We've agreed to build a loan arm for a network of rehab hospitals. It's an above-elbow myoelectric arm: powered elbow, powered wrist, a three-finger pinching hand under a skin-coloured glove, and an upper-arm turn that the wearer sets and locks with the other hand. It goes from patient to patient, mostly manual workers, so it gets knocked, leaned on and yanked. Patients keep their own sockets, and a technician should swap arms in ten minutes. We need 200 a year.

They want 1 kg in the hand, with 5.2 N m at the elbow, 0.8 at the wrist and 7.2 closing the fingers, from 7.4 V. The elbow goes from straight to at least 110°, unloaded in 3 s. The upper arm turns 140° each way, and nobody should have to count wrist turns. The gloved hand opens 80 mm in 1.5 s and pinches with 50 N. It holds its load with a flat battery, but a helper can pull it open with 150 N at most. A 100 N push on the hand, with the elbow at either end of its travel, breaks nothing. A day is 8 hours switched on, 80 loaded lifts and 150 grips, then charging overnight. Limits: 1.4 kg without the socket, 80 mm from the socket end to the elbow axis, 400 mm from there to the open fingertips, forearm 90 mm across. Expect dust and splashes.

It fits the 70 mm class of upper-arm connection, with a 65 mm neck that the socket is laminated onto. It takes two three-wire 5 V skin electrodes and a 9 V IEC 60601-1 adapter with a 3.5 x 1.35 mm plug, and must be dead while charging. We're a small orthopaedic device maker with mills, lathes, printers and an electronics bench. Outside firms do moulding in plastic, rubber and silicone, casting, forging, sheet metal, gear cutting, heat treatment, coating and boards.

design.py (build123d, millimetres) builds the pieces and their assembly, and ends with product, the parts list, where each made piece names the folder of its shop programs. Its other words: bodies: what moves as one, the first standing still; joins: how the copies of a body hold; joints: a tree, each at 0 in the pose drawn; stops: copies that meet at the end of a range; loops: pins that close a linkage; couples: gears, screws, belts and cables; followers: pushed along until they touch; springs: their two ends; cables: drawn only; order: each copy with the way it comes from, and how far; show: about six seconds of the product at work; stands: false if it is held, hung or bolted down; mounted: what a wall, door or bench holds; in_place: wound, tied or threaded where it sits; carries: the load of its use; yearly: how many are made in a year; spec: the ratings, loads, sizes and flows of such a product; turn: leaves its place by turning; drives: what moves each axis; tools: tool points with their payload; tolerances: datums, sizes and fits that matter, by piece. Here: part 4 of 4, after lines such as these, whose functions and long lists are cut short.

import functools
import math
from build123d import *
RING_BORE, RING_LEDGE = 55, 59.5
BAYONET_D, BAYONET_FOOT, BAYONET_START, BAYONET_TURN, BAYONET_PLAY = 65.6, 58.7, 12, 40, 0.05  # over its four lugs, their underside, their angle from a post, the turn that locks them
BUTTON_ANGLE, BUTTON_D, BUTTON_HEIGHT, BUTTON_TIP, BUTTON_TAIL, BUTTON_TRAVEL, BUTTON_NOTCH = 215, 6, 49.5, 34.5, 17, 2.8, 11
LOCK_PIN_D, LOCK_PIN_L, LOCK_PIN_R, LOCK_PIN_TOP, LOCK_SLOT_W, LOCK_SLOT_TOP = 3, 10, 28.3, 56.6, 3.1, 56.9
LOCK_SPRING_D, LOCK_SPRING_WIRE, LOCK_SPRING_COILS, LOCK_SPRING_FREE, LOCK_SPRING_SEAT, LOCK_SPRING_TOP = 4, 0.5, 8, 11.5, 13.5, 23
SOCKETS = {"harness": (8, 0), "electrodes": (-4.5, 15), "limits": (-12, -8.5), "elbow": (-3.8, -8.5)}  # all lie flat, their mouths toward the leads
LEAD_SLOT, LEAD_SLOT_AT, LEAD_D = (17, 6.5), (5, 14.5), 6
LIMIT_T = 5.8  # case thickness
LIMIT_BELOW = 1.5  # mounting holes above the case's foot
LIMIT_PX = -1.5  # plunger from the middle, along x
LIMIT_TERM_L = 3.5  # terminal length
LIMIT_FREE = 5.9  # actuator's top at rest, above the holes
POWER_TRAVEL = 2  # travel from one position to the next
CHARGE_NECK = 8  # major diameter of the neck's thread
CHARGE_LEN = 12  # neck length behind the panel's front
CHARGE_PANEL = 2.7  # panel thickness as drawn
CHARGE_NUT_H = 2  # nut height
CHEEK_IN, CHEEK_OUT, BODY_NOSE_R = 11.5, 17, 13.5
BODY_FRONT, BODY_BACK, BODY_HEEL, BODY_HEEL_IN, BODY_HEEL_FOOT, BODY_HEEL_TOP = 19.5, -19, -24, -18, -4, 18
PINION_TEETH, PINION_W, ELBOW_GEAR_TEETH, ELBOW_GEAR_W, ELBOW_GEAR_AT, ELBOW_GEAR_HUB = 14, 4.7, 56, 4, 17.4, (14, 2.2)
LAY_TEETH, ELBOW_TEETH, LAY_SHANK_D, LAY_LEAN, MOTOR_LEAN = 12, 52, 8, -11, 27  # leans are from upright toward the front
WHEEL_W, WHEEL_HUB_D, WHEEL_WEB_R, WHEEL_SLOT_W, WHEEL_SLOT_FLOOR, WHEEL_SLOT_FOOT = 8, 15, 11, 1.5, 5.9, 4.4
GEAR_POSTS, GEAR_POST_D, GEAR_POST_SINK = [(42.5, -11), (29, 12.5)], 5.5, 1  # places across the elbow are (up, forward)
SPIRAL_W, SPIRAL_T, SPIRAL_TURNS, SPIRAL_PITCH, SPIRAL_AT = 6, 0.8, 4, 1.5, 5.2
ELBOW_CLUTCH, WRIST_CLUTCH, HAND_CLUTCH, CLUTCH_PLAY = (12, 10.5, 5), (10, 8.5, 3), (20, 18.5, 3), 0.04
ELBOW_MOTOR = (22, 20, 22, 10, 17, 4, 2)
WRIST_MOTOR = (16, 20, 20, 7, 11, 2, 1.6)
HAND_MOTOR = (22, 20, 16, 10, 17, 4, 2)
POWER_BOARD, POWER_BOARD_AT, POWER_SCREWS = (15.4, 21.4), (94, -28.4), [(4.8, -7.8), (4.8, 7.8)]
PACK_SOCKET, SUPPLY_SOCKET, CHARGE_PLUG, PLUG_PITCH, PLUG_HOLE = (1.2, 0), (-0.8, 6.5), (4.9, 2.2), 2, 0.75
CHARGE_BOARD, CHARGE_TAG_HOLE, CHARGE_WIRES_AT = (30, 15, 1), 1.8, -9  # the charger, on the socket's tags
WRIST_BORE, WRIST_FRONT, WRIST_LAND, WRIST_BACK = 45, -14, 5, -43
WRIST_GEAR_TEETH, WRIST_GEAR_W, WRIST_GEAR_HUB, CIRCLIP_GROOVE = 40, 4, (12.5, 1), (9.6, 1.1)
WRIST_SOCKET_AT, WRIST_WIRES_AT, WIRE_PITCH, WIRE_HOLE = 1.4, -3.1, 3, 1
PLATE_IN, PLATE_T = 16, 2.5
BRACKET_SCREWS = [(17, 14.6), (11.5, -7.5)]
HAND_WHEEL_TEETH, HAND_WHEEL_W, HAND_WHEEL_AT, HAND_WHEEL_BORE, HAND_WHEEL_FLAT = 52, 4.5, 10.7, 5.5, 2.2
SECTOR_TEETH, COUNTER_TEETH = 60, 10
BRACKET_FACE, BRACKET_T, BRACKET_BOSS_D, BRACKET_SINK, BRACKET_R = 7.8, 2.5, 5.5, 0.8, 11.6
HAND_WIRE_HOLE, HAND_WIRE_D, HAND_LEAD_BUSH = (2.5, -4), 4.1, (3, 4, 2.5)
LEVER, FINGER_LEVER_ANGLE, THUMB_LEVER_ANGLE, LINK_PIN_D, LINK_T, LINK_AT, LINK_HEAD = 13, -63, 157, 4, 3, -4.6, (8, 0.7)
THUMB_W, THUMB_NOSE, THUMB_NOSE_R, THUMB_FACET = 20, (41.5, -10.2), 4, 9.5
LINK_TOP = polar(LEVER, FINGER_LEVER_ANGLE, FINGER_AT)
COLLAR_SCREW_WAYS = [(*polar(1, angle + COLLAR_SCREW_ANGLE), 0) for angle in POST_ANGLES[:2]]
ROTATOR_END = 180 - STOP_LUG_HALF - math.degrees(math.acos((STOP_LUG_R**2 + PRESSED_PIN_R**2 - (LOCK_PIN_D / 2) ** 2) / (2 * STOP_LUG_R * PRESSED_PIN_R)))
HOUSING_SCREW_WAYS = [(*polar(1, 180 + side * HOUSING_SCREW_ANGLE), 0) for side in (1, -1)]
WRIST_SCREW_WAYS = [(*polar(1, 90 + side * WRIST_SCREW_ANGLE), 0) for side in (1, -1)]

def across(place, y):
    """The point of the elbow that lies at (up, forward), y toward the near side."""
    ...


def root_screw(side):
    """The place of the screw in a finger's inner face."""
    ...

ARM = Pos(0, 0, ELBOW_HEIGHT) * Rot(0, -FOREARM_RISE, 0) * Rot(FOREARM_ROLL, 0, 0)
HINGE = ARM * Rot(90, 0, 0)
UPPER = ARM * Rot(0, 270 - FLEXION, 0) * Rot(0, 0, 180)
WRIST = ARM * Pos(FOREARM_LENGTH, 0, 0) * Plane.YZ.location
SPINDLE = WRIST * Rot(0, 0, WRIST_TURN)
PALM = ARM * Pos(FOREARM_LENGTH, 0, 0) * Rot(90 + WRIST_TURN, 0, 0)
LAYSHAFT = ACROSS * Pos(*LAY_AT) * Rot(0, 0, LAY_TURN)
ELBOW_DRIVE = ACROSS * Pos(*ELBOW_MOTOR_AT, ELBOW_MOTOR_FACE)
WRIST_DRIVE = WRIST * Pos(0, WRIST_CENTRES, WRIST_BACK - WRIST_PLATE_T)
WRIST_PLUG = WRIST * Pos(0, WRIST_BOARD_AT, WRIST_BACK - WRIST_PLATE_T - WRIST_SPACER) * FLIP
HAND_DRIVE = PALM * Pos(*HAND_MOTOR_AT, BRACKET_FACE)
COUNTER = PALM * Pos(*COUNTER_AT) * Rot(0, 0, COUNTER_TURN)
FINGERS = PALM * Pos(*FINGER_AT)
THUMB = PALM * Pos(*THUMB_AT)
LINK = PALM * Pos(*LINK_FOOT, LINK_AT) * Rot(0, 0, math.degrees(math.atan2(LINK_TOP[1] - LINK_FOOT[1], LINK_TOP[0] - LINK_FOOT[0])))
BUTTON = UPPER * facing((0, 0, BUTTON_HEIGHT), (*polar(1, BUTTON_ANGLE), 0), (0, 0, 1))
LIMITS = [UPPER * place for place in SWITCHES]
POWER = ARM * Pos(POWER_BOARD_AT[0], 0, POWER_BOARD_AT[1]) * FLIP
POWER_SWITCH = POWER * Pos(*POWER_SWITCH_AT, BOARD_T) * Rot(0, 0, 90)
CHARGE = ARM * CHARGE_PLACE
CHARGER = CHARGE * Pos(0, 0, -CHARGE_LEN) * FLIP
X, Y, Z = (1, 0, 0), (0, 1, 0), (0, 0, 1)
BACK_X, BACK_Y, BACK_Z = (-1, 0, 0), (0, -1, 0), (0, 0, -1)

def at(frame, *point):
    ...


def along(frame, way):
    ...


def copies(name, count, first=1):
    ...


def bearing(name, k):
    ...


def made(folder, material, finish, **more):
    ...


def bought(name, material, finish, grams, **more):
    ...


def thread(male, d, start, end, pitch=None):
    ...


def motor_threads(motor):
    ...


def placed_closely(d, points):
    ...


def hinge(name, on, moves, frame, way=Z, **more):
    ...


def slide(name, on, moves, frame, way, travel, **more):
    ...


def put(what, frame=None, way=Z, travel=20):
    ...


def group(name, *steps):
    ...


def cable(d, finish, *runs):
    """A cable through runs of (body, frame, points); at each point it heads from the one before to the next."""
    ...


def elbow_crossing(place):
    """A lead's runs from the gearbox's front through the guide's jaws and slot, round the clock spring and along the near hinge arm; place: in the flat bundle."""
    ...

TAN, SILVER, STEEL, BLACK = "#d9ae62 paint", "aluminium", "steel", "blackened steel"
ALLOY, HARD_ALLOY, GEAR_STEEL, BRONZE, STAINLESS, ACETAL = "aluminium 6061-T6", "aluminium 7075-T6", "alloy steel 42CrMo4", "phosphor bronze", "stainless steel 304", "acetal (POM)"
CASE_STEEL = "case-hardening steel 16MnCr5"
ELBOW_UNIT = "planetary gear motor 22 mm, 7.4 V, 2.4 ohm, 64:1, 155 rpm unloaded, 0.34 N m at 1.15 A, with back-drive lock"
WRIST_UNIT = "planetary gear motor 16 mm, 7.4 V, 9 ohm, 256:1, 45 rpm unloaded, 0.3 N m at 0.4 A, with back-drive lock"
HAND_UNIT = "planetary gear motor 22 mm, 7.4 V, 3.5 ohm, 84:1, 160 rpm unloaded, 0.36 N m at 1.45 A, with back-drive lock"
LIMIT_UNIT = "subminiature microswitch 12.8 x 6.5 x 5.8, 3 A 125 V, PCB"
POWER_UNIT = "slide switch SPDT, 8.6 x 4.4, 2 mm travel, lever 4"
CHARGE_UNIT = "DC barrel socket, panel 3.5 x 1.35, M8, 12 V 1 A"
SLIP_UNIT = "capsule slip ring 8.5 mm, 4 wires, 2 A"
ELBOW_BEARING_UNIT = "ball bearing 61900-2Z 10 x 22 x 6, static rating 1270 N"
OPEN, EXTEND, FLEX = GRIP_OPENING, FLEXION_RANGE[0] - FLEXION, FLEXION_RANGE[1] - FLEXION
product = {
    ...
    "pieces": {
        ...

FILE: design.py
        "Lock spring": made("lock_spring", "spring steel", STEEL),
        "Control board": made("control_board", "FR4", "green"),
        "Top cover": made("top_cover", "PA12", "#e6c088 paint"),
        "Elbow housing": made("elbow_housing", "PA12", TAN),
        "Gearbox body": made("gearbox_body", ALLOY, SILVER),
        "Gear plate": made("gear_plate", ALLOY, SILVER),
        "Elbow pinion": made("elbow_pinion", CASE_STEEL, STEEL),
        "Layshaft": made("layshaft", GEAR_STEEL, BLACK),
        "Elbow gear": made("elbow_gear", GEAR_STEEL, BLACK),
        "Elbow sector": made("elbow_sector", GEAR_STEEL, BLACK),
        "Elbow shaft": made("elbow_shaft", GEAR_STEEL, STEEL),
        "Limit cam": made("limit_cam", ACETAL, "white plastic"),
        "Shaft spacer": made("shaft_spacer", ACETAL, "white plastic"),
        "Harness guide": made("harness_guide", "PA12", "black plastic"),
        "Hinge arm": made("hinge_arm", HARD_ALLOY, "#262626 anodised"),
        "Bridge": made("bridge", ALLOY, "#262626 anodised"),
        "Front bridge": made("front_bridge", ALLOY, "#262626 anodised"),
        "Side cap": made("side_cap", "PA12", TAN),
        "Forearm shell": made("forearm_shell", "ABS", TAN, inside="#35201a paint"),
        "Edging": made("edging", "rubber", "#6b3d22 plastic"),
        "Battery frame": made("battery_frame", "PA12", TAN),
        "Battery cover": made("battery_cover", "PA12", TAN),
        "Power board": made("power_board", "FR4", "green"),
        "Charge board": made("charge_board", "FR4", "green"),
        "Wrist sleeve": made("wrist_sleeve", ALLOY, SILVER),
        "Wrist ring": made("wrist_ring", ALLOY, SILVER),
        "Wrist shield": made("wrist_shield", "aluminium 5052-H32", SILVER),
        "Wrist plate": made("wrist_plate", "aluminium 5052-H32", SILVER),
        "Wrist board": made("wrist_board", "FR4", "green"),
        "Wrist gear": made("wrist_gear", GEAR_STEEL, BLACK),
        "Motor pinion": made("motor_pinion", CASE_STEEL, STEEL),
        "Pinion bush": made("pinion_bush", BRONZE, "bronze"),
        "Hand base": made("hand_base", HARD_ALLOY, SILVER),
        "Near plate": made("near_plate", ALLOY, SILVER),
        "Far plate": made("far_plate", ALLOY, SILVER),
        "Drive bracket": made("drive_bracket", ALLOY, SILVER),
        "Motor cap": made("motor_cap", "PA12", "light grey plastic"),
        "Countershaft": made("countershaft", GEAR_STEEL, BLACK),
        "Clutch hub": made("clutch_hub", GEAR_STEEL, BLACK),
        "Hand wheel": made("hand_wheel", GEAR_STEEL, BLACK),
        "Finger sector": made("finger_sector", GEAR_STEEL, BLACK),
        "Index finger": made("index_finger", HARD_ALLOY, SILVER),
        "Middle finger": made("middle_finger", HARD_ALLOY, SILVER),
        "Thumb": made("thumb", HARD_ALLOY, SILVER),
        "Pivot bush": made("pivot_bush", BRONZE, "bronze"),
        "Pivot post": made("pivot_post", "stainless steel 303", "stainless steel"),
        "Link": made("link", BRONZE, "#2b2622 blackened"),
        "Link pin": made("link_pin", "stainless steel 303", "stainless steel"),
        "Finger pad": made("finger_pad", ALLOY, "#6a6d72 anodised"),
        "Pad facing": made("pad_facing", "rubber", "light grey plastic"),
        "Thumb pad": made("thumb_pad", "rubber", "light grey plastic"),
        "Glove": made("glove", "silicone", "#dfa078 plastic"),
        "Inner hand": made("inner_hand", "silicone", "#e8c4a4 plastic"),
        "Thumb cap": made("thumb_cap", "silicone", "#e8c4a4 plastic"),
        "Elbow motor": bought(ELBOW_UNIT, "steel", "grey zinc steel", 66, threads=motor_threads(ELBOW_MOTOR)),
        "Elbow motor shaft": bought(ELBOW_UNIT, "steel C45", STEEL, 1.3),
        "Wrist motor": bought(WRIST_UNIT, "steel", "grey zinc steel", 34, threads=motor_threads(WRIST_MOTOR)),
        "Wrist motor shaft": bought(WRIST_UNIT, "steel C45", STEEL, 0.85),
        "Hand motor": bought(HAND_UNIT, "steel", "grey zinc steel", 58, threads=motor_threads(HAND_MOTOR)),
        "Hand motor shaft": bought(HAND_UNIT, "steel C45", STEEL, 0.7),
        "Limit switch": bought(LIMIT_UNIT, "pbt", "black plastic", 0.45),
        "Limit switch terminals": bought(LIMIT_UNIT, "brass", "silver-plated", 0.066),
        "Limit switch plunger": bought(LIMIT_UNIT, "pbt", "red plastic", 0.01),
        "Power switch": bought(POWER_UNIT, "zinc steel", "black plastic", 0.37),
        "Power switch lever": bought(POWER_UNIT, "pom", "black plastic", 0.04),
        "Charging socket": bought(CHARGE_UNIT, "pbt", "black plastic", 0.8, threads=[thread(True, CHARGE_NECK, (0, 0, 0), (0, 0, -CHARGE_LEN), 0.75)]),
        "Charging socket contacts": bought(CHARGE_UNIT, "brass", "nickel", 0.15),
        "Charging socket nut": bought("panel nut M8 x 0.75, 10 across flats", "brass", "nickel", 0.6, threads=[thread(False, CHARGE_NECK, (0, 0, -CHARGE_PANEL), (0, 0, -CHARGE_PANEL - CHARGE_NUT_H), 0.75)]),
        "Slip ring": bought(SLIP_UNIT, "pbt", "black plastic", 2.5),
        "Slip ring rotor": bought(SLIP_UNIT, "pbt", "black plastic", 0.5),
        "Battery pack": bought("lithium pack 2S 802540, 7.4 V, 0.8 Ah, 5 A, with protection, cell balancing and thermistor cut-off", "cell in aluminium foil", "blue plastic", 34),
        "Pack pad": bought("hook-and-loop pad, self-adhesive, 20 x 15, 2 thick when closed", "PA6", "black plastic", 0.3),
        "Balance spring": bought("spiral torsion spring, strip 6 x 0.8, 4 turns, 3.2 N mm a degree", "spring steel", BLACK, 11, flexible=True),
        **{f"{name} clutch ring": bought(f"tolerance ring {a:g} x {b:g} x {wide:g}, graded to slip at {torque:g} N m", "spring steel", STEEL, grams, flexible=True)
           for name, (a, b, wide), torque, grams in (("Elbow", ELBOW_CLUTCH, 3.9, 0.4), ("Wrist", WRIST_CLUTCH, 1.5, 0.2), ("Hand", HAND_CLUTCH, 1.9, 0.3))},
        "Friction ring": {"bought": "ORING 57x1.5"},
        "Gearbox bush": bought("wrapped composite bush 6 x 8 x 4", "steel, bronze and PTFE", "dark grey", 0.65),
        "Elbow bearing inner ring": bought(ELBOW_BEARING_UNIT, "bearing steel", STEEL, 3.3),
        "Elbow bearing outer ring": bought(ELBOW_BEARING_UNIT, "bearing steel", STEEL, 6.7),
        "Wrist bearing inner ring": {"bought": "BEARING 6802"},
        "Wrist bearing outer ring": {"bought": "BEARING 6802"},
        "Rear bearing inner ring": {"bought": "BEARING 6800"},
        "Rear bearing outer ring": {"bought": "BEARING 6800"},
        "Countershaft bush": bought("wrapped composite bush 4 x 5.5 x 3", "steel, bronze and PTFE", "dark grey", 0.25),
        "Key": bought("parallel key DIN6885 A 3 x 3 x 20, steel C45", "steel C45", STEEL, 1.37),
        "Wrist circlip": bought("shaft circlip DIN 471 10 x 1, groove 9.6 x 1.1", "spring steel", BLACK, 0.34, flexible=True),
        "Board spacer": bought("round spacer M2 x 2, bore 2.2, outside 4, nylon", "PA6", "white plastic", 0.02),
        "Wrist board spacer": bought("round spacer M2 x 3, bore 2.2, outside 4, nylon", "PA6", "white plastic", 0.03),
        "Hand lead bush": bought("insulating bush 3 x 4 x 2.5, nylon", "PA6", "white plastic", 0.016),
        "Cable tie": bought("cable tie 2.5 x 100, nylon, 80 N", "PA6", "black plastic", 0.17, flexible=True),
        "Link clip": {"bought": "DIN6799 3.2"},
        "Lock pin": bought("hardened dowel pin 3 m6 x 10, steel, ISO 8734", "bearing steel 100Cr6", STEEL, 0.55),
        "Elbow stop pin": bought("hardened dowel pin 5 m6 x 32, steel, ISO 8734", "bearing steel 100Cr6", STEEL, 4.9),
        "Wrist dowel": {"bought": "ISO2338 2x6"},
        "Stop pin": bought("hardened dowel pin 2.5 m6 x 6, steel, ISO 8734", "bearing steel 100Cr6", STEEL, 0.23),
        "Finger pin": {"bought": "ISO2338 4x30"},
        **{name: {"bought": size, "finish": "zinc steel"} for size, names in {
            "ISO4026 M3x4": ["Collar screw"],
            "ISO10642 M2x5": ["Lock wheel screw", "Elbow motor screw", "Hand motor screw"],
            "ISO10642 M2x8": ["Dome screw"],
            "ISO10642 M2x10": ["Guide screw"],
            "ISO10642 M2.5x8": ["Base screw", "Arm screw", "Hand plate screw"],
            "ISO10642 M2.5x14": ["Gear plate screw"],
            "ISO10642 M3x8": ["Wrist screw"],
            "ISO10642 M3x10": ["Shell screw"],
            "ISO10642 M3x16": ["Cap screw"],
            "ISO7045 M1.6x5": ["Wrist motor screw"],
            "ISO7045 M1.6x10": ["Switch screw"],
            "ISO7045 M2x5": ["Wrist plate screw"],
            "ISO7045 M2x6": ["Board screw", "Wrist board screw"],
            "ISO7045 M2.5x8": ["Bracket screw"],
            "ISO7045 M2.5x10": ["Pad screw"],
            "ISO7045 M3x5": ["Root screw"],
            "ISO7045 M3x6": ["Pivot screw"],
            "ISO7045 M3x10": ["Housing screw"],
            "TAPPING 2.2x9.5": ["Power board screw"],
        }.items() for name in names},
    },
    "bodies": {
        "socket": ["Socket ring-1", *copies("Collar screw", 2), "Rotator ring-1", "Lock wheel-1", *copies("Lock wheel screw", 4), "Rotator bush-1",
                   "Glove-1", "Inner hand-1", "Thumb cap-1"],
        "upper arm": ["Rotator base-1", "Retaining ring-1", "Friction ring-1", *copies("Base screw", 4), "Lock spring-1", "Control board-1", *copies("Board spacer", 2), *copies("Board screw", 2), "Top cover-1",
                      "Elbow housing-1", *copies("Housing screw", 2), *copies("Dome screw", 2), "Gearbox body-1", "Gear plate-1", *copies("Gear plate screw", 2), *copies("Gearbox bush", 3), "Elbow stop pin-1",
                      "Elbow motor-1", *copies("Elbow motor screw", 4), *copies("Elbow bearing outer ring", 2), *copies("Balance spring", 2), *copies("Limit switch", 2),
                      *copies("Limit switch terminals", 2), *copies("Switch screw", 4), "Harness guide-1", *copies("Guide screw", 2)],
        "lock button": ["Lock button-1", "Lock pin-1"],
        "elbow rotor": ["Elbow motor shaft-1", "Elbow pinion-1"],
        "layshaft": ["Layshaft-1", "Elbow clutch ring-1", "Elbow gear-1"],
        "flexion plunger": ["Limit switch plunger-1"],
        "extension plunger": ["Limit switch plunger-2"],
        "forearm": ["Elbow shaft-1", "Key-1", "Elbow sector-1", *copies("Elbow bearing inner ring", 2), "Shaft spacer-1", "Limit cam-1", *copies("Hinge arm", 2), "Cable tie-1", "Bridge-1", "Front bridge-1", *copies("Arm screw", 6),
                    *copies("Side cap", 2), *copies("Cap screw", 2), "Forearm shell-1", "Edging-1", *copies("Shell screw", 3), "Charging socket-1", "Charging socket contacts-1", "Charging socket nut-1", "Charge board-1",
                    "Battery frame-1", "Battery cover-1", "Pack pad-1", "Battery pack-1", "Power board-1", *copies("Power board screw", 2), "Power switch-1", "Wrist sleeve-1", "Wrist ring-1", *copies("Wrist screw", 2),
                    "Wrist shield-1", "Wrist bearing outer ring-1", "Rear bearing outer ring-1", "Pinion bush-1", *copies("Wrist dowel", 2), "Wrist plate-1", *copies("Wrist plate screw", 3),
                    "Wrist motor-1", *copies("Wrist motor screw", 2), "Slip ring-1", "Wrist board-1", *copies("Wrist board spacer", 2), *copies("Wrist board screw", 2)],
        "power lever": ["Power switch lever-1"],
        "wrist rotor": ["Wrist motor shaft-1", "Motor pinion-1"],
        "hand": ["Hand base-1", "Wrist bearing inner ring-1", "Rear bearing inner ring-1", "Wrist clutch ring-1", "Wrist gear-1", "Wrist circlip-1", "Slip ring rotor-1", "Near plate-1", "Pinion bush-2", "Far plate-1",
                 "Hand lead bush-1", *copies("Hand plate screw", 4), "Drive bracket-1", *copies("Bracket screw", 2), "Hand motor-1", "Motor cap-1", *copies("Hand motor screw", 4), *copies("Countershaft bush", 2),
                 *copies("Pivot post", 2), *copies("Pivot screw", 4)],
        "grip rotor": ["Hand motor shaft-1", "Motor pinion-2"],
        "countershaft": ["Countershaft-1", "Clutch hub-1", "Hand clutch ring-1", "Hand wheel-1", "Stop pin-1"],
        "fingers": ["Finger sector-1", "Index finger-1", "Middle finger-1", "Pivot bush-1", "Finger pin-1", *copies("Root screw", 2), *copies("Finger pad", 2), *copies("Pad facing", 2), *copies("Pad screw", 2)],
        "link": ["Link-1"],
        "thumb": ["Thumb-1", "Pivot bush-2", "Link pin-1", "Link clip-1", "Thumb pad-1"],
    },
    "joins": [
        ["Lock pin-1", "Lock button-1", "press"], ["Top cover-1", "Rotator base-1", "snap"],
        ["Elbow pinion-1", "Elbow motor shaft-1", "glue"], ["Motor pinion-1", "Wrist motor shaft-1", "glue"], ["Motor pinion-2", "Hand motor shaft-1", "glue"],  # retaining compound; the flats drive
        *[[f"{name} clutch ring-1", piece, "press"] for name, *pieces in (("Elbow", "Layshaft-1", "Elbow gear-1"), ("Wrist", "Hand base-1", "Wrist gear-1"), ("Hand", "Clutch hub-1", "Hand wheel-1")) for piece in pieces],
        *[[f"Elbow bearing outer ring-{k}", "Gearbox body-1", "glue"] for k in (1, 2)],  # retaining compound
        *[[f"Elbow bearing inner ring-{k}", "Elbow shaft-1", "press"] for k in (1, 2)], *[[f"{name} bearing inner ring-1", "Hand base-1", "press"] for name in ("Wrist", "Rear")],
        ["Gearbox bush-1", "Gearbox body-1", "press"], ["Gearbox bush-2", "Gear plate-1", "press"], ["Gearbox bush-3", "Gear plate-1", "press"], ["Elbow stop pin-1", "Gearbox body-1", "press"],
        ["Cable tie-1", "Hinge arm-1", "tie"],
        ["Wrist sleeve-1", "Forearm shell-1", "glue"],  # two-part epoxy
        ["Edging-1", "Forearm shell-1", "glue"], ["Battery frame-1", "Forearm shell-1", "glue"], ["Battery cover-1", "Battery frame-1", "snap"], ["Power switch-1", "Power board-1", "solder"],
        ["Charge board-1", "Charging socket contacts-1", "solder"], ["Pack pad-1", "Battery frame-1", "glue"],
        ["Battery pack-1", "Pack pad-1", "glue"],  # one half of the pad is glued to the pack, which peels off the other half
        ["Wrist shield-1", "Wrist ring-1", "glue"], ["Slip ring-1", "Wrist plate-1", "glue"], ["Slip ring rotor-1", "Hand base-1", "glue"], ["Hand lead bush-1", "Far plate-1", "glue"], ["Motor cap-1", "Hand motor-1", "glue"],
        ["Wrist dowel-1", "Wrist ring-1", "glue"], ["Wrist dowel-2", "Wrist ring-1", "glue"], ["Pinion bush-1", "Wrist ring-1", "glue"], ["Pinion bush-2", "Near plate-1", "glue"],
        ["Stop pin-1", "Clutch hub-1", "press"], ["Clutch hub-1", "Countershaft-1", "glue"],
        ["Countershaft bush-1", "Near plate-1", "press"], ["Countershaft bush-2", "Far plate-1", "press"],
        *[["Pivot bush-1", piece, "press"] for piece in ("Finger sector-1", "Index finger-1", "Middle finger-1")],
        ["Finger pin-1", "Finger sector-1", "press"], ["Finger pin-1", "Index finger-1", "glue"], ["Finger pin-1", "Middle finger-1", "glue"],
        ["Pivot bush-2", "Thumb-1", "press"], ["Thumb pad-1", "Thumb-1", "glue"], ["Pad facing-1", "Finger pad-1", "glue"], ["Pad facing-2", "Finger pad-2", "glue"],
        ["Glove-1", "Inner hand-1", "press"], ["Glove-1", "Thumb cap-1", "press"],
    ],
    "joints": [
        # It locks every 15 degrees; with the button pressed, the O-ring's friction of about 1.4 N m keeps the forearm from swinging
        hinge("upper arm", "socket", "upper arm", UPPER * Pos(0, 0, RING_LEDGE), range=[-ROTATOR_END, ROTATOR_END], after={"lock": BUTTON_TRAVEL}, holds_by=["Lock pin-1", "Lock wheel-1"]),
        slide("lock", "upper arm", "lock button", BUTTON * Pos(0, 0, LOCK_PIN_R), BACK_Z, BUTTON_TRAVEL),
        hinge("elbow", "upper arm", "forearm", HINGE, BACK_Z, range=[EXTEND, FLEX], holds_by=["Elbow motor shaft-1", "Elbow motor-1"]),
        hinge("layshaft", "upper arm", "layshaft", LAYSHAFT),
        hinge("elbow rotor", "upper arm", "elbow rotor", ELBOW_DRIVE),
        *[slide(f"{end} switch", "upper arm", f"{end} plunger", place * Pos(LIMIT_PX, LIMIT_FREE, LIMIT_T / 2), BACK_Y, 0.75) for end, place in zip(("flexion", "extension"), LIMITS)],
        slide("power", "forearm", "power lever", POWER_SWITCH * Pos(0, 0, 4), X, POWER_TRAVEL, holds_by=["Power switch lever-1", "Power switch-1"]),
        hinge("wrist", "forearm", "hand", WRIST * Pos(0, 0, WRIST_FRONT), holds_by=["Wrist motor shaft-1", "Wrist motor-1"]),
        hinge("wrist rotor", "forearm", "wrist rotor", WRIST_DRIVE),
        hinge("grip", "hand", "fingers", FINGERS, range=[0, OPEN], holds_by=["Hand motor shaft-1", "Hand motor-1"]),
        hinge("countershaft", "hand", "countershaft", COUNTER),
        hinge("grip rotor", "hand", "grip rotor", HAND_DRIVE),
        hinge("link", "fingers", "link", PALM * Pos(*LINK_TOP, LINK_AT + LINK_T / 2)),
        hinge("thumb", "hand", "thumb", THUMB),
    ],
    "stops": [
        *[{"joint": "lock", "at": end, "between": ["Lock pin-1", "Rotator base-1"]} for end in (0, BUTTON_TRAVEL)],
        *[{"joint": "upper arm", "at": end, "between": ["Lock pin-1", "Lock wheel-1"]} for end in (-ROTATOR_END, ROTATOR_END)],
        *[{"joint": "elbow", "at": end, "between": ["Elbow sector-1", "Elbow stop pin-1"]} for end in (EXTEND, FLEX)],
        {"joint": "grip", "at": OPEN, "between": ["Stop pin-1", "Drive bracket-1"]},
    ],

    "loops": [{"between": ["link", "thumb"], "at": at(LINK, 0, 0, LINK_T / 2), "axis": along(PALM, Z)}],
    "couples": [
        {"follows": "layshaft", "drive": "elbow", "ratio": ELBOW_TEETH / LAY_TEETH, "between": ["Layshaft-1", "Elbow sector-1"]},
        {"follows": "elbow rotor", "drive": "layshaft", "ratio": -ELBOW_GEAR_TEETH / PINION_TEETH, "between": ["Elbow pinion-1", "Elbow gear-1"]},
        {"follows": "wrist rotor", "drive": "wrist", "ratio": -WRIST_GEAR_TEETH / PINION_TEETH, "between": ["Motor pinion-1", "Wrist gear-1"]},
        {"follows": "countershaft", "drive": "grip", "ratio": -SECTOR_TEETH / COUNTER_TEETH, "between": ["Countershaft-1", "Finger sector-1"]},
        {"follows": "grip rotor", "drive": "countershaft", "ratio": -HAND_WHEEL_TEETH / PINION_TEETH, "between": ["Motor pinion-2", "Hand wheel-1"]},
    ],
    "followers": [{"joint": f"{end} switch", "between": [f"Limit switch plunger-{k}", "Limit cam-1"], "toward": -1} for k, end in ((1, "flexion"), (2, "extension"))],
    "springs": [
        {"copy": "Lock spring-1", "from": ["upper arm", at(BUTTON, 0, 0, LOCK_SPRING_SEAT)], "to": ["lock button", at(BUTTON, 0, 0, LOCK_SPRING_TOP)]},
        *[{"copy": f"Balance spring-{k}", "from": ["upper arm", at(UPPER, BODY_HEEL + 3, y, BODY_HEEL_FOOT - SPIRAL_T / 2)], "to": ["forearm", at(HINGE, -WHEEL_SLOT_FLOOR - 1, 0.35, y)]}
          for k, y in ((1, SPIRAL_AT + SPIRAL_W / 2), (2, -SPIRAL_AT - SPIRAL_W / 2))],
    ],
    # Elbow: 0.34 N m x 56/14 x 52/12 at 90 %, at under half the stall current. Wrist: 0.3 N m x 40/14 at 95 %.
    # Grip: 0.36 N m x 52/14 x 60/10 at 90 %, which gives 65 N between the pads; they open to 95.
    # The gear motors' back-drive locks hold all three without current. The clutch rings slip at 17 N m on the elbow, 1.5 on the wrist and 11.4 on the grip,
    # so a pull of 100 N between the pads opens a hand that has lost power.
    # Rated torques are for moves of a few seconds, peaks those at the current limits, speeds those without load.
    "drives": [
        {"joint": "elbow", "by": ["Elbow motor-1", "Elbow motor shaft-1"], "rated": 5.3, "peak": 7.1, "speed": 54},
        {"joint": "wrist", "by": ["Wrist motor-1", "Wrist motor shaft-1"], "rated": 0.8, "peak": 1, "speed": 94},
        {"joint": "grip", "by": ["Hand motor-1", "Hand motor shaft-1"], "rated": 7.2, "peak": 7.4, "speed": 43},
    ],
    "tools": [{"on": "Thumb-1", "at": at(THUMB, *THUMB_NOSE, 0), "payload_kg": 1}],
    # Rails. Pack, 7.4 V, 5 A: pack lead > power board (3 A fuse, P-channel switch worked by the slide switch, lamp) > supply lead > J1 on the control board.
    #   The slide switch is the stop: it cuts all three drives. It is in series with the charging socket's own switch, so a plug in that socket cuts them too, and the electrodes.
    # Charging, with the arm taken off: 9 V adapter to IEC 60601-1 > socket > charge board (fuse, diode, charger: 0.25 A to 8.4 V, off above 10.3 V or after 6 h) > charge lead > J3 and a 0.5 A fuse on the power board > pack.
    # Logic, 5 V, 0.05 A: regulator U2 on the control board, for the controller U1 and the two skin electrodes (latched J4, electrode lead), which belong to the socket.
    #   Their inputs are clamped, filtered and pulled down: an open lead reads as rest, and U1 takes both inputs high for over 0.5 s as a fault and holds the motors.
    # Elbow motor, 1.5 A peak: bridge Q3 to Q6, J2, elbow motor lead. Wrist motor, 0.5 A peak: bridge Q7 to Q10, J1, wrist lead, wrist board.
    # Hand motor, 1.5 A peak: bridge Q11 to Q14, J1, wrist lead, wrist board, slip ring, lead in the hand. U1 works high and low sides apart, with dead time, and limits the current pulse by pulse.
    # Flexion and extension switches: inputs of U1, J3, a limit lead each; a switch only slows the elbow, which runs on to its stop and ends there on the current.
    # U1 runs one motor at a time, reads its current and ends the grip on it, both ways. It reads the pack too: below 6.6 V it hums a motor, and the hand only opens. There are no encoders or fans.
    # The electrode lead is laid in the socket with one slack turn for the rotator. The loops in the forearm give the 60 mm by which the wrist is drawn out to unplug it.
    # At the elbow the harness is held by the guide's jaws and by the cable tie. Between them its 120 mm of free turns open and close by 3 mm in radius, and never bend tighter than 8.
    "cables": [
        cable(LEAD_D, "#f3eedc plastic", ("upper arm", UPPER, [(*LEAD_SLOT_AT, 63.5), (*LEAD_SLOT_AT, 66), (4.5, 13.6, 71), (-5, 0, 83), (-15, -10, 88), (-28, -24, 91)])),
        cable(0.9, "#f3eedc plastic", ("upper arm", UPPER, [(SOCKETS["electrodes"][0] + 2.5, SOCKETS["electrodes"][1], 59.2), (3, 14.5, 59.4), (9, 10, 60.3), (7.5, 2, 61), (0, 1.5, 61.5), (-0.5, 8.5, 61.5), (3.8, 13.2, 61.6), (*LEAD_SLOT_AT, 63.5)])),  # with a service loop
        cable(1.4, "black rubber", ("upper arm", UPPER, [(SOCKETS["harness"][0] + 3, 3.8, 58.3), (14, 3.8, 58.2), (17.6, 3.8, 55.8), (18.8, 3.8, 50), (21.5, 4, 38), (24, 7, 28)]), *elbow_crossing(1),
              ("forearm", ARM, [(80, -13, 19), (102, -13, 20), (122, -15, 21), (133, -15, 13), (124, -13, 6), (108, -10, 8), (97, -8, 8), (91, -5, 1), (92.3, -2.5, -9), (93, -5, -17)]), ("forearm", POWER, [(*SUPPLY_SOCKET, -5.8)])),
        *[cable(1.2, "black rubber",  # the wrist's pair and the hand's pair
                ("upper arm", UPPER, [(x, y + side * 0.7, z) for x, y, z in [(SOCKETS["harness"][0] + 3, -1.5, 58.3), (14, -1.5, 58.2), (17.6, -1.5, 55.8), (18.8, -1.5, 50), (21.5, -0.5, 38), (24, 4, 28)]]), *elbow_crossing(min(side, 0)),
                ("forearm", ARM, [(x, y - side * 0.7, z) for x, y, z in [(70, -6, 17), (86, 8, 21), (104, 11, 22), (127, 11, 21), (133, 12, 12), (128, 13, 0), (114, 15, 4), (114, 18, 15), (128, 19, 14), (142, 15, 3),
                                                                        (155, 6, -6), (164, 1, -11)]]),
                ("forearm", WRIST_PLUG, [(2 * side, WRIST_SOCKET_AT, 7)])) for side in (1, -1)],
        cable(1.8, "red rubber", ("forearm", CHARGER, [(CHARGE_WIRES_AT, 0, CHARGE_BOARD[2]), (CHARGE_WIRES_AT, 0, 6)]), ("forearm", ARM, [(112.5, 1, 7), (110, 2, -2), (105, 2, -5), (98.5, 1.2, -6.3), (96.5, 0, -12), (98.3, -1.5, -19)]), ("forearm", POWER, [(*CHARGE_PLUG, -4.3)])),
        cable(1.4, "red rubber", ("forearm", WRIST_PLUG, [(3, WRIST_WIRES_AT, 1), (3, WRIST_WIRES_AT, 6)]), ("forearm", ARM, [(164, 9, -1), (146, 13, 12), (137, 13, 17), (133.5, 9, 16.5), (135.5, 5.3, 14.5), (141, 4.8, 13.5)])),
        cable(1.8, "black rubber", ("forearm", WRIST_PLUG, [(-3, WRIST_WIRES_AT, 1), (-3, WRIST_WIRES_AT, 8)]), ("forearm", ARM, [(162, -5, -5), (162, -1, 0), (171, 0, 0)])),
        cable(2, "black rubber", ("hand", SPINDLE, [(0, 0, WRIST_BACK + 6), (0, 0, -12)]), ("hand", PALM, [(-1, -2, -5), (*HAND_WIRE_HOLE, -14), (*HAND_WIRE_HOLE, -20), (3.2, 3, -25.5), (6, 6, -29), (10.7, 6, -29.4)])),
        cable(1.2, "red rubber", ("upper arm", UPPER, [(SOCKETS["elbow"][0], SOCKETS["elbow"][1] - 3, 58.2), (-4.5, -14.5, 58.1), (-5.5, -17.8, 55.7), (-6.2, -19.2, 50.5), (-7.3, -22.5, 47.8), (-6.8, -26.8, 47.4), (-3, -29, 47.3), (2, -28.5, 47.3)])),
        *[cable(1, "grey rubber", ("upper arm", UPPER, [(SOCKETS["limits"][0] + x, SOCKETS["limits"][1] - 2.5, 58.6), (x - 11.2, -14.3, 58.4), (x - 9.9, -17.5, 55.8), (x - 9.8, -18.8, 50), *way]),
                ("upper arm", place, [(0, -LIMIT_BELOW - LIMIT_TERM_L - 3, LIMIT_T / 2), (0, -LIMIT_BELOW - LIMIT_TERM_L, LIMIT_T / 2)]))
          for x, way, place in ((0.6, [(-10, -19.3, 39), (-6.5, -19.9, 30.5), (2, -19.9, 27), (9.5, -19.9, 25.5)], LIMITS[0]), (-0.6, [(-12.5, -19.5, 38), (-14.3, -19.9, 27)], LIMITS[1]))],
        *[cable(1.4, f"{colour} rubber", ("forearm", ARM, [(141, 5 - y, -28.2), (134, 4 - y, -30), (115, -y, -32)]), ("forearm", POWER, [(POWER_BOARD[0] / 2, y, 4)])) for colour, y in (("red", -1), ("black", 1))],
    ],
    # Screws in metal and the retaining ring go in with medium threadlocker; those that pass through plastic have a dry nylon patch instead, as the liquid cracks ABS.
    # Gears and pivots are greased, the slip ring's rotor is set in silicone.
    # The balance springs go in slack, and are wound by the shaft's hexagon before the stop pin is pressed in.
    # The finger sector is meshed with the fingers wide open and the stop pin on the bracket.
    "order": [
        put("Gearbox body-1"),
        put("Gearbox bush-1", UPPER, BACK_Y),
        group("sector", put("Elbow sector-1"), put("Balance spring-1", UPPER, Y), put("Balance spring-2", UPPER, BACK_Y)),
        put("@sector", UPPER, BACK_Z, 50),
        group("shaft", put("Elbow shaft-1"), put("Key-1", HINGE, X)),
        put("@shaft", UPPER, Y, 55),
        put(bearing("Elbow bearing", 1), UPPER, Y, 25),
        put(bearing("Elbow bearing", 2), UPPER, BACK_Y, 25),
        put("Elbow stop pin-1", UPPER, Y, 40),
        put(["Elbow motor-1", "Elbow motor shaft-1"], UPPER, BACK_Y, 50),
        put(copies("Elbow motor screw", 4), UPPER, Y),
        group("layshaft", put("Layshaft-1"), put("Elbow clutch ring-1", UPPER, Y), put("Elbow gear-1", UPPER, Y)),
        put("@layshaft", UPPER, Y, 50),
        put("Elbow pinion-1", UPPER, Y),
        group("gear plate", put("Gear plate-1"), put(copies("Gearbox bush", 2, 2), UPPER, Y)),
        put("@gear plate", UPPER, Y),
        put(copies("Gear plate screw", 2), UPPER, Y),
        put("Shaft spacer-1", UPPER, Y),
        put("Limit cam-1", UPPER, BACK_Y),
        *[put([f"Limit switch{part}-{k}" for part in ("", " plunger", " terminals")], UPPER, BACK_Y) for k in (1, 2)],
        put(copies("Switch screw", 4), UPPER, BACK_Y),
        put("Rotator base-1", UPPER, Z, 25),
        put(copies("Base screw", 4), UPPER, Z, 30),
        put("Lock spring-1", BUTTON, Z, 25),
        put("Lock button-1", BUTTON, Z),
        put("Lock pin-1", UPPER, Z, 30),
        put("Elbow housing-1", UPPER, BACK_Z, 80),
        *[put([f"Housing screw-{k + 1}", f"Dome screw-{k + 1}"], UPPER, way) for k, way in enumerate(HOUSING_SCREW_WAYS)],
        group("ring", put("Rotator ring-1"), put("Lock wheel-1", UPPER, BACK_Z), put(copies("Lock wheel screw", 4), UPPER, BACK_Z), put("Rotator bush-1", UPPER, Z)),
        put("@ring", UPPER, Z),
        group("retaining ring", put("Retaining ring-1"), put("Friction ring-1", UPPER, Z)),
        put("@retaining ring", UPPER, Z),
        put(copies("Board spacer", 2), UPPER, Z, 25),
        put("Control board-1", UPPER, Z, 25),
        put(copies("Board screw", 2), UPPER, Z, 30),
        put("Top cover-1", UPPER, Z),
        {**put("Socket ring-1", UPPER, Z), "turn": {"at": at(UPPER), "axis": along(UPPER, Z), "angle": BAYONET_TURN}},
        *[put(f"Collar screw-{k + 1}", UPPER, way, 10) for k, way in enumerate(COLLAR_SCREW_WAYS)],
        put("Harness guide-1", UPPER, Y),
        put(copies("Guide screw", 2), UPPER, Y),
        put("Hinge arm-1", HINGE, Z),
        {**put("Cable tie-1"), "in_place": "tied"},
        put("Hinge arm-2", HINGE, BACK_Z),
        put("Bridge-1", ARM, Z, 25),
        put("Front bridge-1", ARM, X),
        put(copies("Arm screw", 3), HINGE, Z),
        put(copies("Arm screw", 3, 4), HINGE, BACK_Z),
        group("shell", put("Forearm shell-1"), put("Wrist sleeve-1", ARM, BACK_X, 205), put(["Charging socket-1", "Charging socket contacts-1"], CHARGE, Z), put("Charging socket nut-1", CHARGE, BACK_Z, 75),
              put("Charge board-1", CHARGE, BACK_Z, 65), put("Edging-1", ARM, (-1, 0, -1), 60), put("Battery frame-1", ARM, BACK_Z, 35)),
        put("@shell", ARM, X, 110),
        put(copies("Shell screw", 3), ARM, Z, 45),
        *[put(f"{name}-{k}", HINGE, way, 25) for k, way in ((1, Z), (2, BACK_Z)) for name in ("Side cap", "Cap screw")],
        group("clutch", put("Clutch hub-1"), put("Stop pin-1", PALM, Z), put("Hand clutch ring-1", PALM, Z), put("Hand wheel-1", PALM, Z)),
        group("countershaft", put("Countershaft-1"), put("@clutch", PALM, Z)),
        group("hand drive", put("Drive bracket-1"), put(["Hand motor-1", "Hand motor shaft-1"], PALM, BACK_Z), put(copies("Hand motor screw", 4), PALM, Z), put("Motor pinion-2", PALM, Z)),
        group("thumb", put("Thumb-1"), put("Pivot bush-2", PALM, Z, 40), put("Thumb pad-1", PALM, Y)),
        group("digits", put("Finger sector-1"), put("Pivot bush-1", PALM, Z, 30), put("Finger pin-1", PALM, Z, 30), put("Link-1", PALM, BACK_Z), put("Index finger-1", PALM, Z), put("Middle finger-1", PALM, BACK_Z),
              put(copies("Root screw", 2), FINGERS * root_screw(1), Z, 10), put(copies("Finger pad", 2), PALM, BACK_X), put(copies("Pad screw", 2), PALM, X), put(copies("Pad facing", 2), PALM, BACK_X),
              put("@thumb", PALM, BACK_Y, 40), put("Link pin-1", PALM, Z, 25), put("Link clip-1", PALM, BACK_X)),
        group("far plate", put("Far plate-1"), put(["Countershaft bush-2", "Hand lead bush-1"], PALM, BACK_Z)),
        group("wrist ring", put("Wrist ring-1"), put(["Pinion bush-1", *copies("Wrist dowel", 2)], WRIST, BACK_Z)),
        group("wrist drive", put("Wrist plate-1"), put(["Wrist motor-1", "Wrist motor shaft-1"], WRIST, BACK_Z), put(copies("Wrist motor screw", 2), WRIST, Z), put("Motor pinion-1", WRIST, Z),
              put(["Slip ring-1", "Slip ring rotor-1"], WRIST, Z, 25), put(copies("Wrist board spacer", 2), WRIST, BACK_Z), put("Wrist board-1", WRIST, BACK_Z), put(copies("Wrist board screw", 2), WRIST, BACK_Z)),
        group("spindle", put("Hand base-1"), put("Wrist shield-1", WRIST, BACK_Z, 30), put(bearing("Wrist bearing", 1), WRIST, BACK_Z, 30)),
        group("hand", put("Near plate-1"), put(["Countershaft bush-1", "Pinion bush-2"], PALM, Z), put("@countershaft", PALM, BACK_Z), put("@hand drive", PALM, BACK_Z, 45), put(copies("Bracket screw", 2), PALM, Z),
              put(copies("Pivot post", 2), PALM, BACK_Z), put(copies("Pivot screw", 2), PALM, Z), put("@digits", PALM, BACK_Z, 55), put("@spindle", PALM, BACK_X), put(copies("Hand plate screw", 2), PALM, Z),
              put("@far plate", PALM, BACK_Z), put([*copies("Hand plate screw", 2, 3), *copies("Pivot screw", 2, 3)], PALM, BACK_Z), put("Motor cap-1", PALM, BACK_Z), put("@wrist ring", WRIST, BACK_Z, 30),
              put(bearing("Rear bearing", 1), WRIST, BACK_Z), put("Wrist clutch ring-1", WRIST, BACK_Z), put("Wrist gear-1", WRIST, BACK_Z), put("Wrist circlip-1", WRIST, BACK_Z), put("@wrist drive", WRIST, BACK_Z),
              put(copies("Wrist plate screw", 3), WRIST, BACK_Z, 55)),
        put("@hand", WRIST, Z, 95),
        *[put(f"Wrist screw-{k + 1}", WRIST, way) for k, way in enumerate(WRIST_SCREW_WAYS)],
        group("power board", put("Power board-1"), put(["Power switch-1", "Power switch lever-1"], POWER, Z)),
        put("@power board", POWER, Z),
        put(copies("Power board screw", 2), POWER, Z),
        put("Pack pad-1", POWER, Z, 35),
        put("Battery pack-1", POWER, Z, 35),
        put("Battery cover-1", POWER, Z, 25),
        group("glove", put("Glove-1"), put("Thumb cap-1", Location(), BACK_Z, 180), put("Inner hand-1", Location(), BACK_Z, 215)),
        put("@glove", Location(), X, 60),
    ],
    "show": [{"move": dict(zip(("grip", "elbow", "wrist", "lock", "upper arm"), pose)), "seconds": seconds} for *pose, seconds in (
        (OPEN, 0, 0, 0, 0, 1.15), (OPEN, -66, 0, 0, 0, 1.35), (25, -66, 0, 0, 0, 0.6), (25, -10, 0, 0, 0, 1.15), (25, -10, 90, 0, 0, 1),
        (25, -10, 90, BUTTON_TRAVEL, 0, 0.2), (25, -10, 90, BUTTON_TRAVEL, 30, 0.6), (25, -10, 90, 0, 30, 0.2))],
    "tolerances": {
        "Gearbox body": placed_closely(GEAR_POST_D, [across(place, CHEEK_OUT - GEAR_POST_SINK / 2) for place in GEAR_POSTS]),
        "Gear plate": placed_closely(GEAR_POST_D - 0.03, [(*place, CHEEK_OUT - GEAR_POST_SINK / 2) for place in GEAR_POSTS]),
        "Near plate": placed_closely(BRACKET_BOSS_D, [(*place, BRACKET_SINK / 2) for place in BRACKET_SCREWS]),
        "Drive bracket": placed_closely(BRACKET_BOSS_D - 0.03, [(*place, PLATE_IN + BRACKET_SINK / 2) for place in BRACKET_SCREWS]),
    },
    "carries": [{"on": ["Thumb-1"], "newtons": 10}],
    "stands": False,
    "mounted": ["Socket ring-1"],
    "spec": {"grams": 1110, "volts": 7.4, "loads": [{"joint": "elbow", "newton_metres": 5.2}, {"joint": "wrist", "newton_metres": 0.8}, {"joint": "grip", "newton_metres": 7.2}]},
}
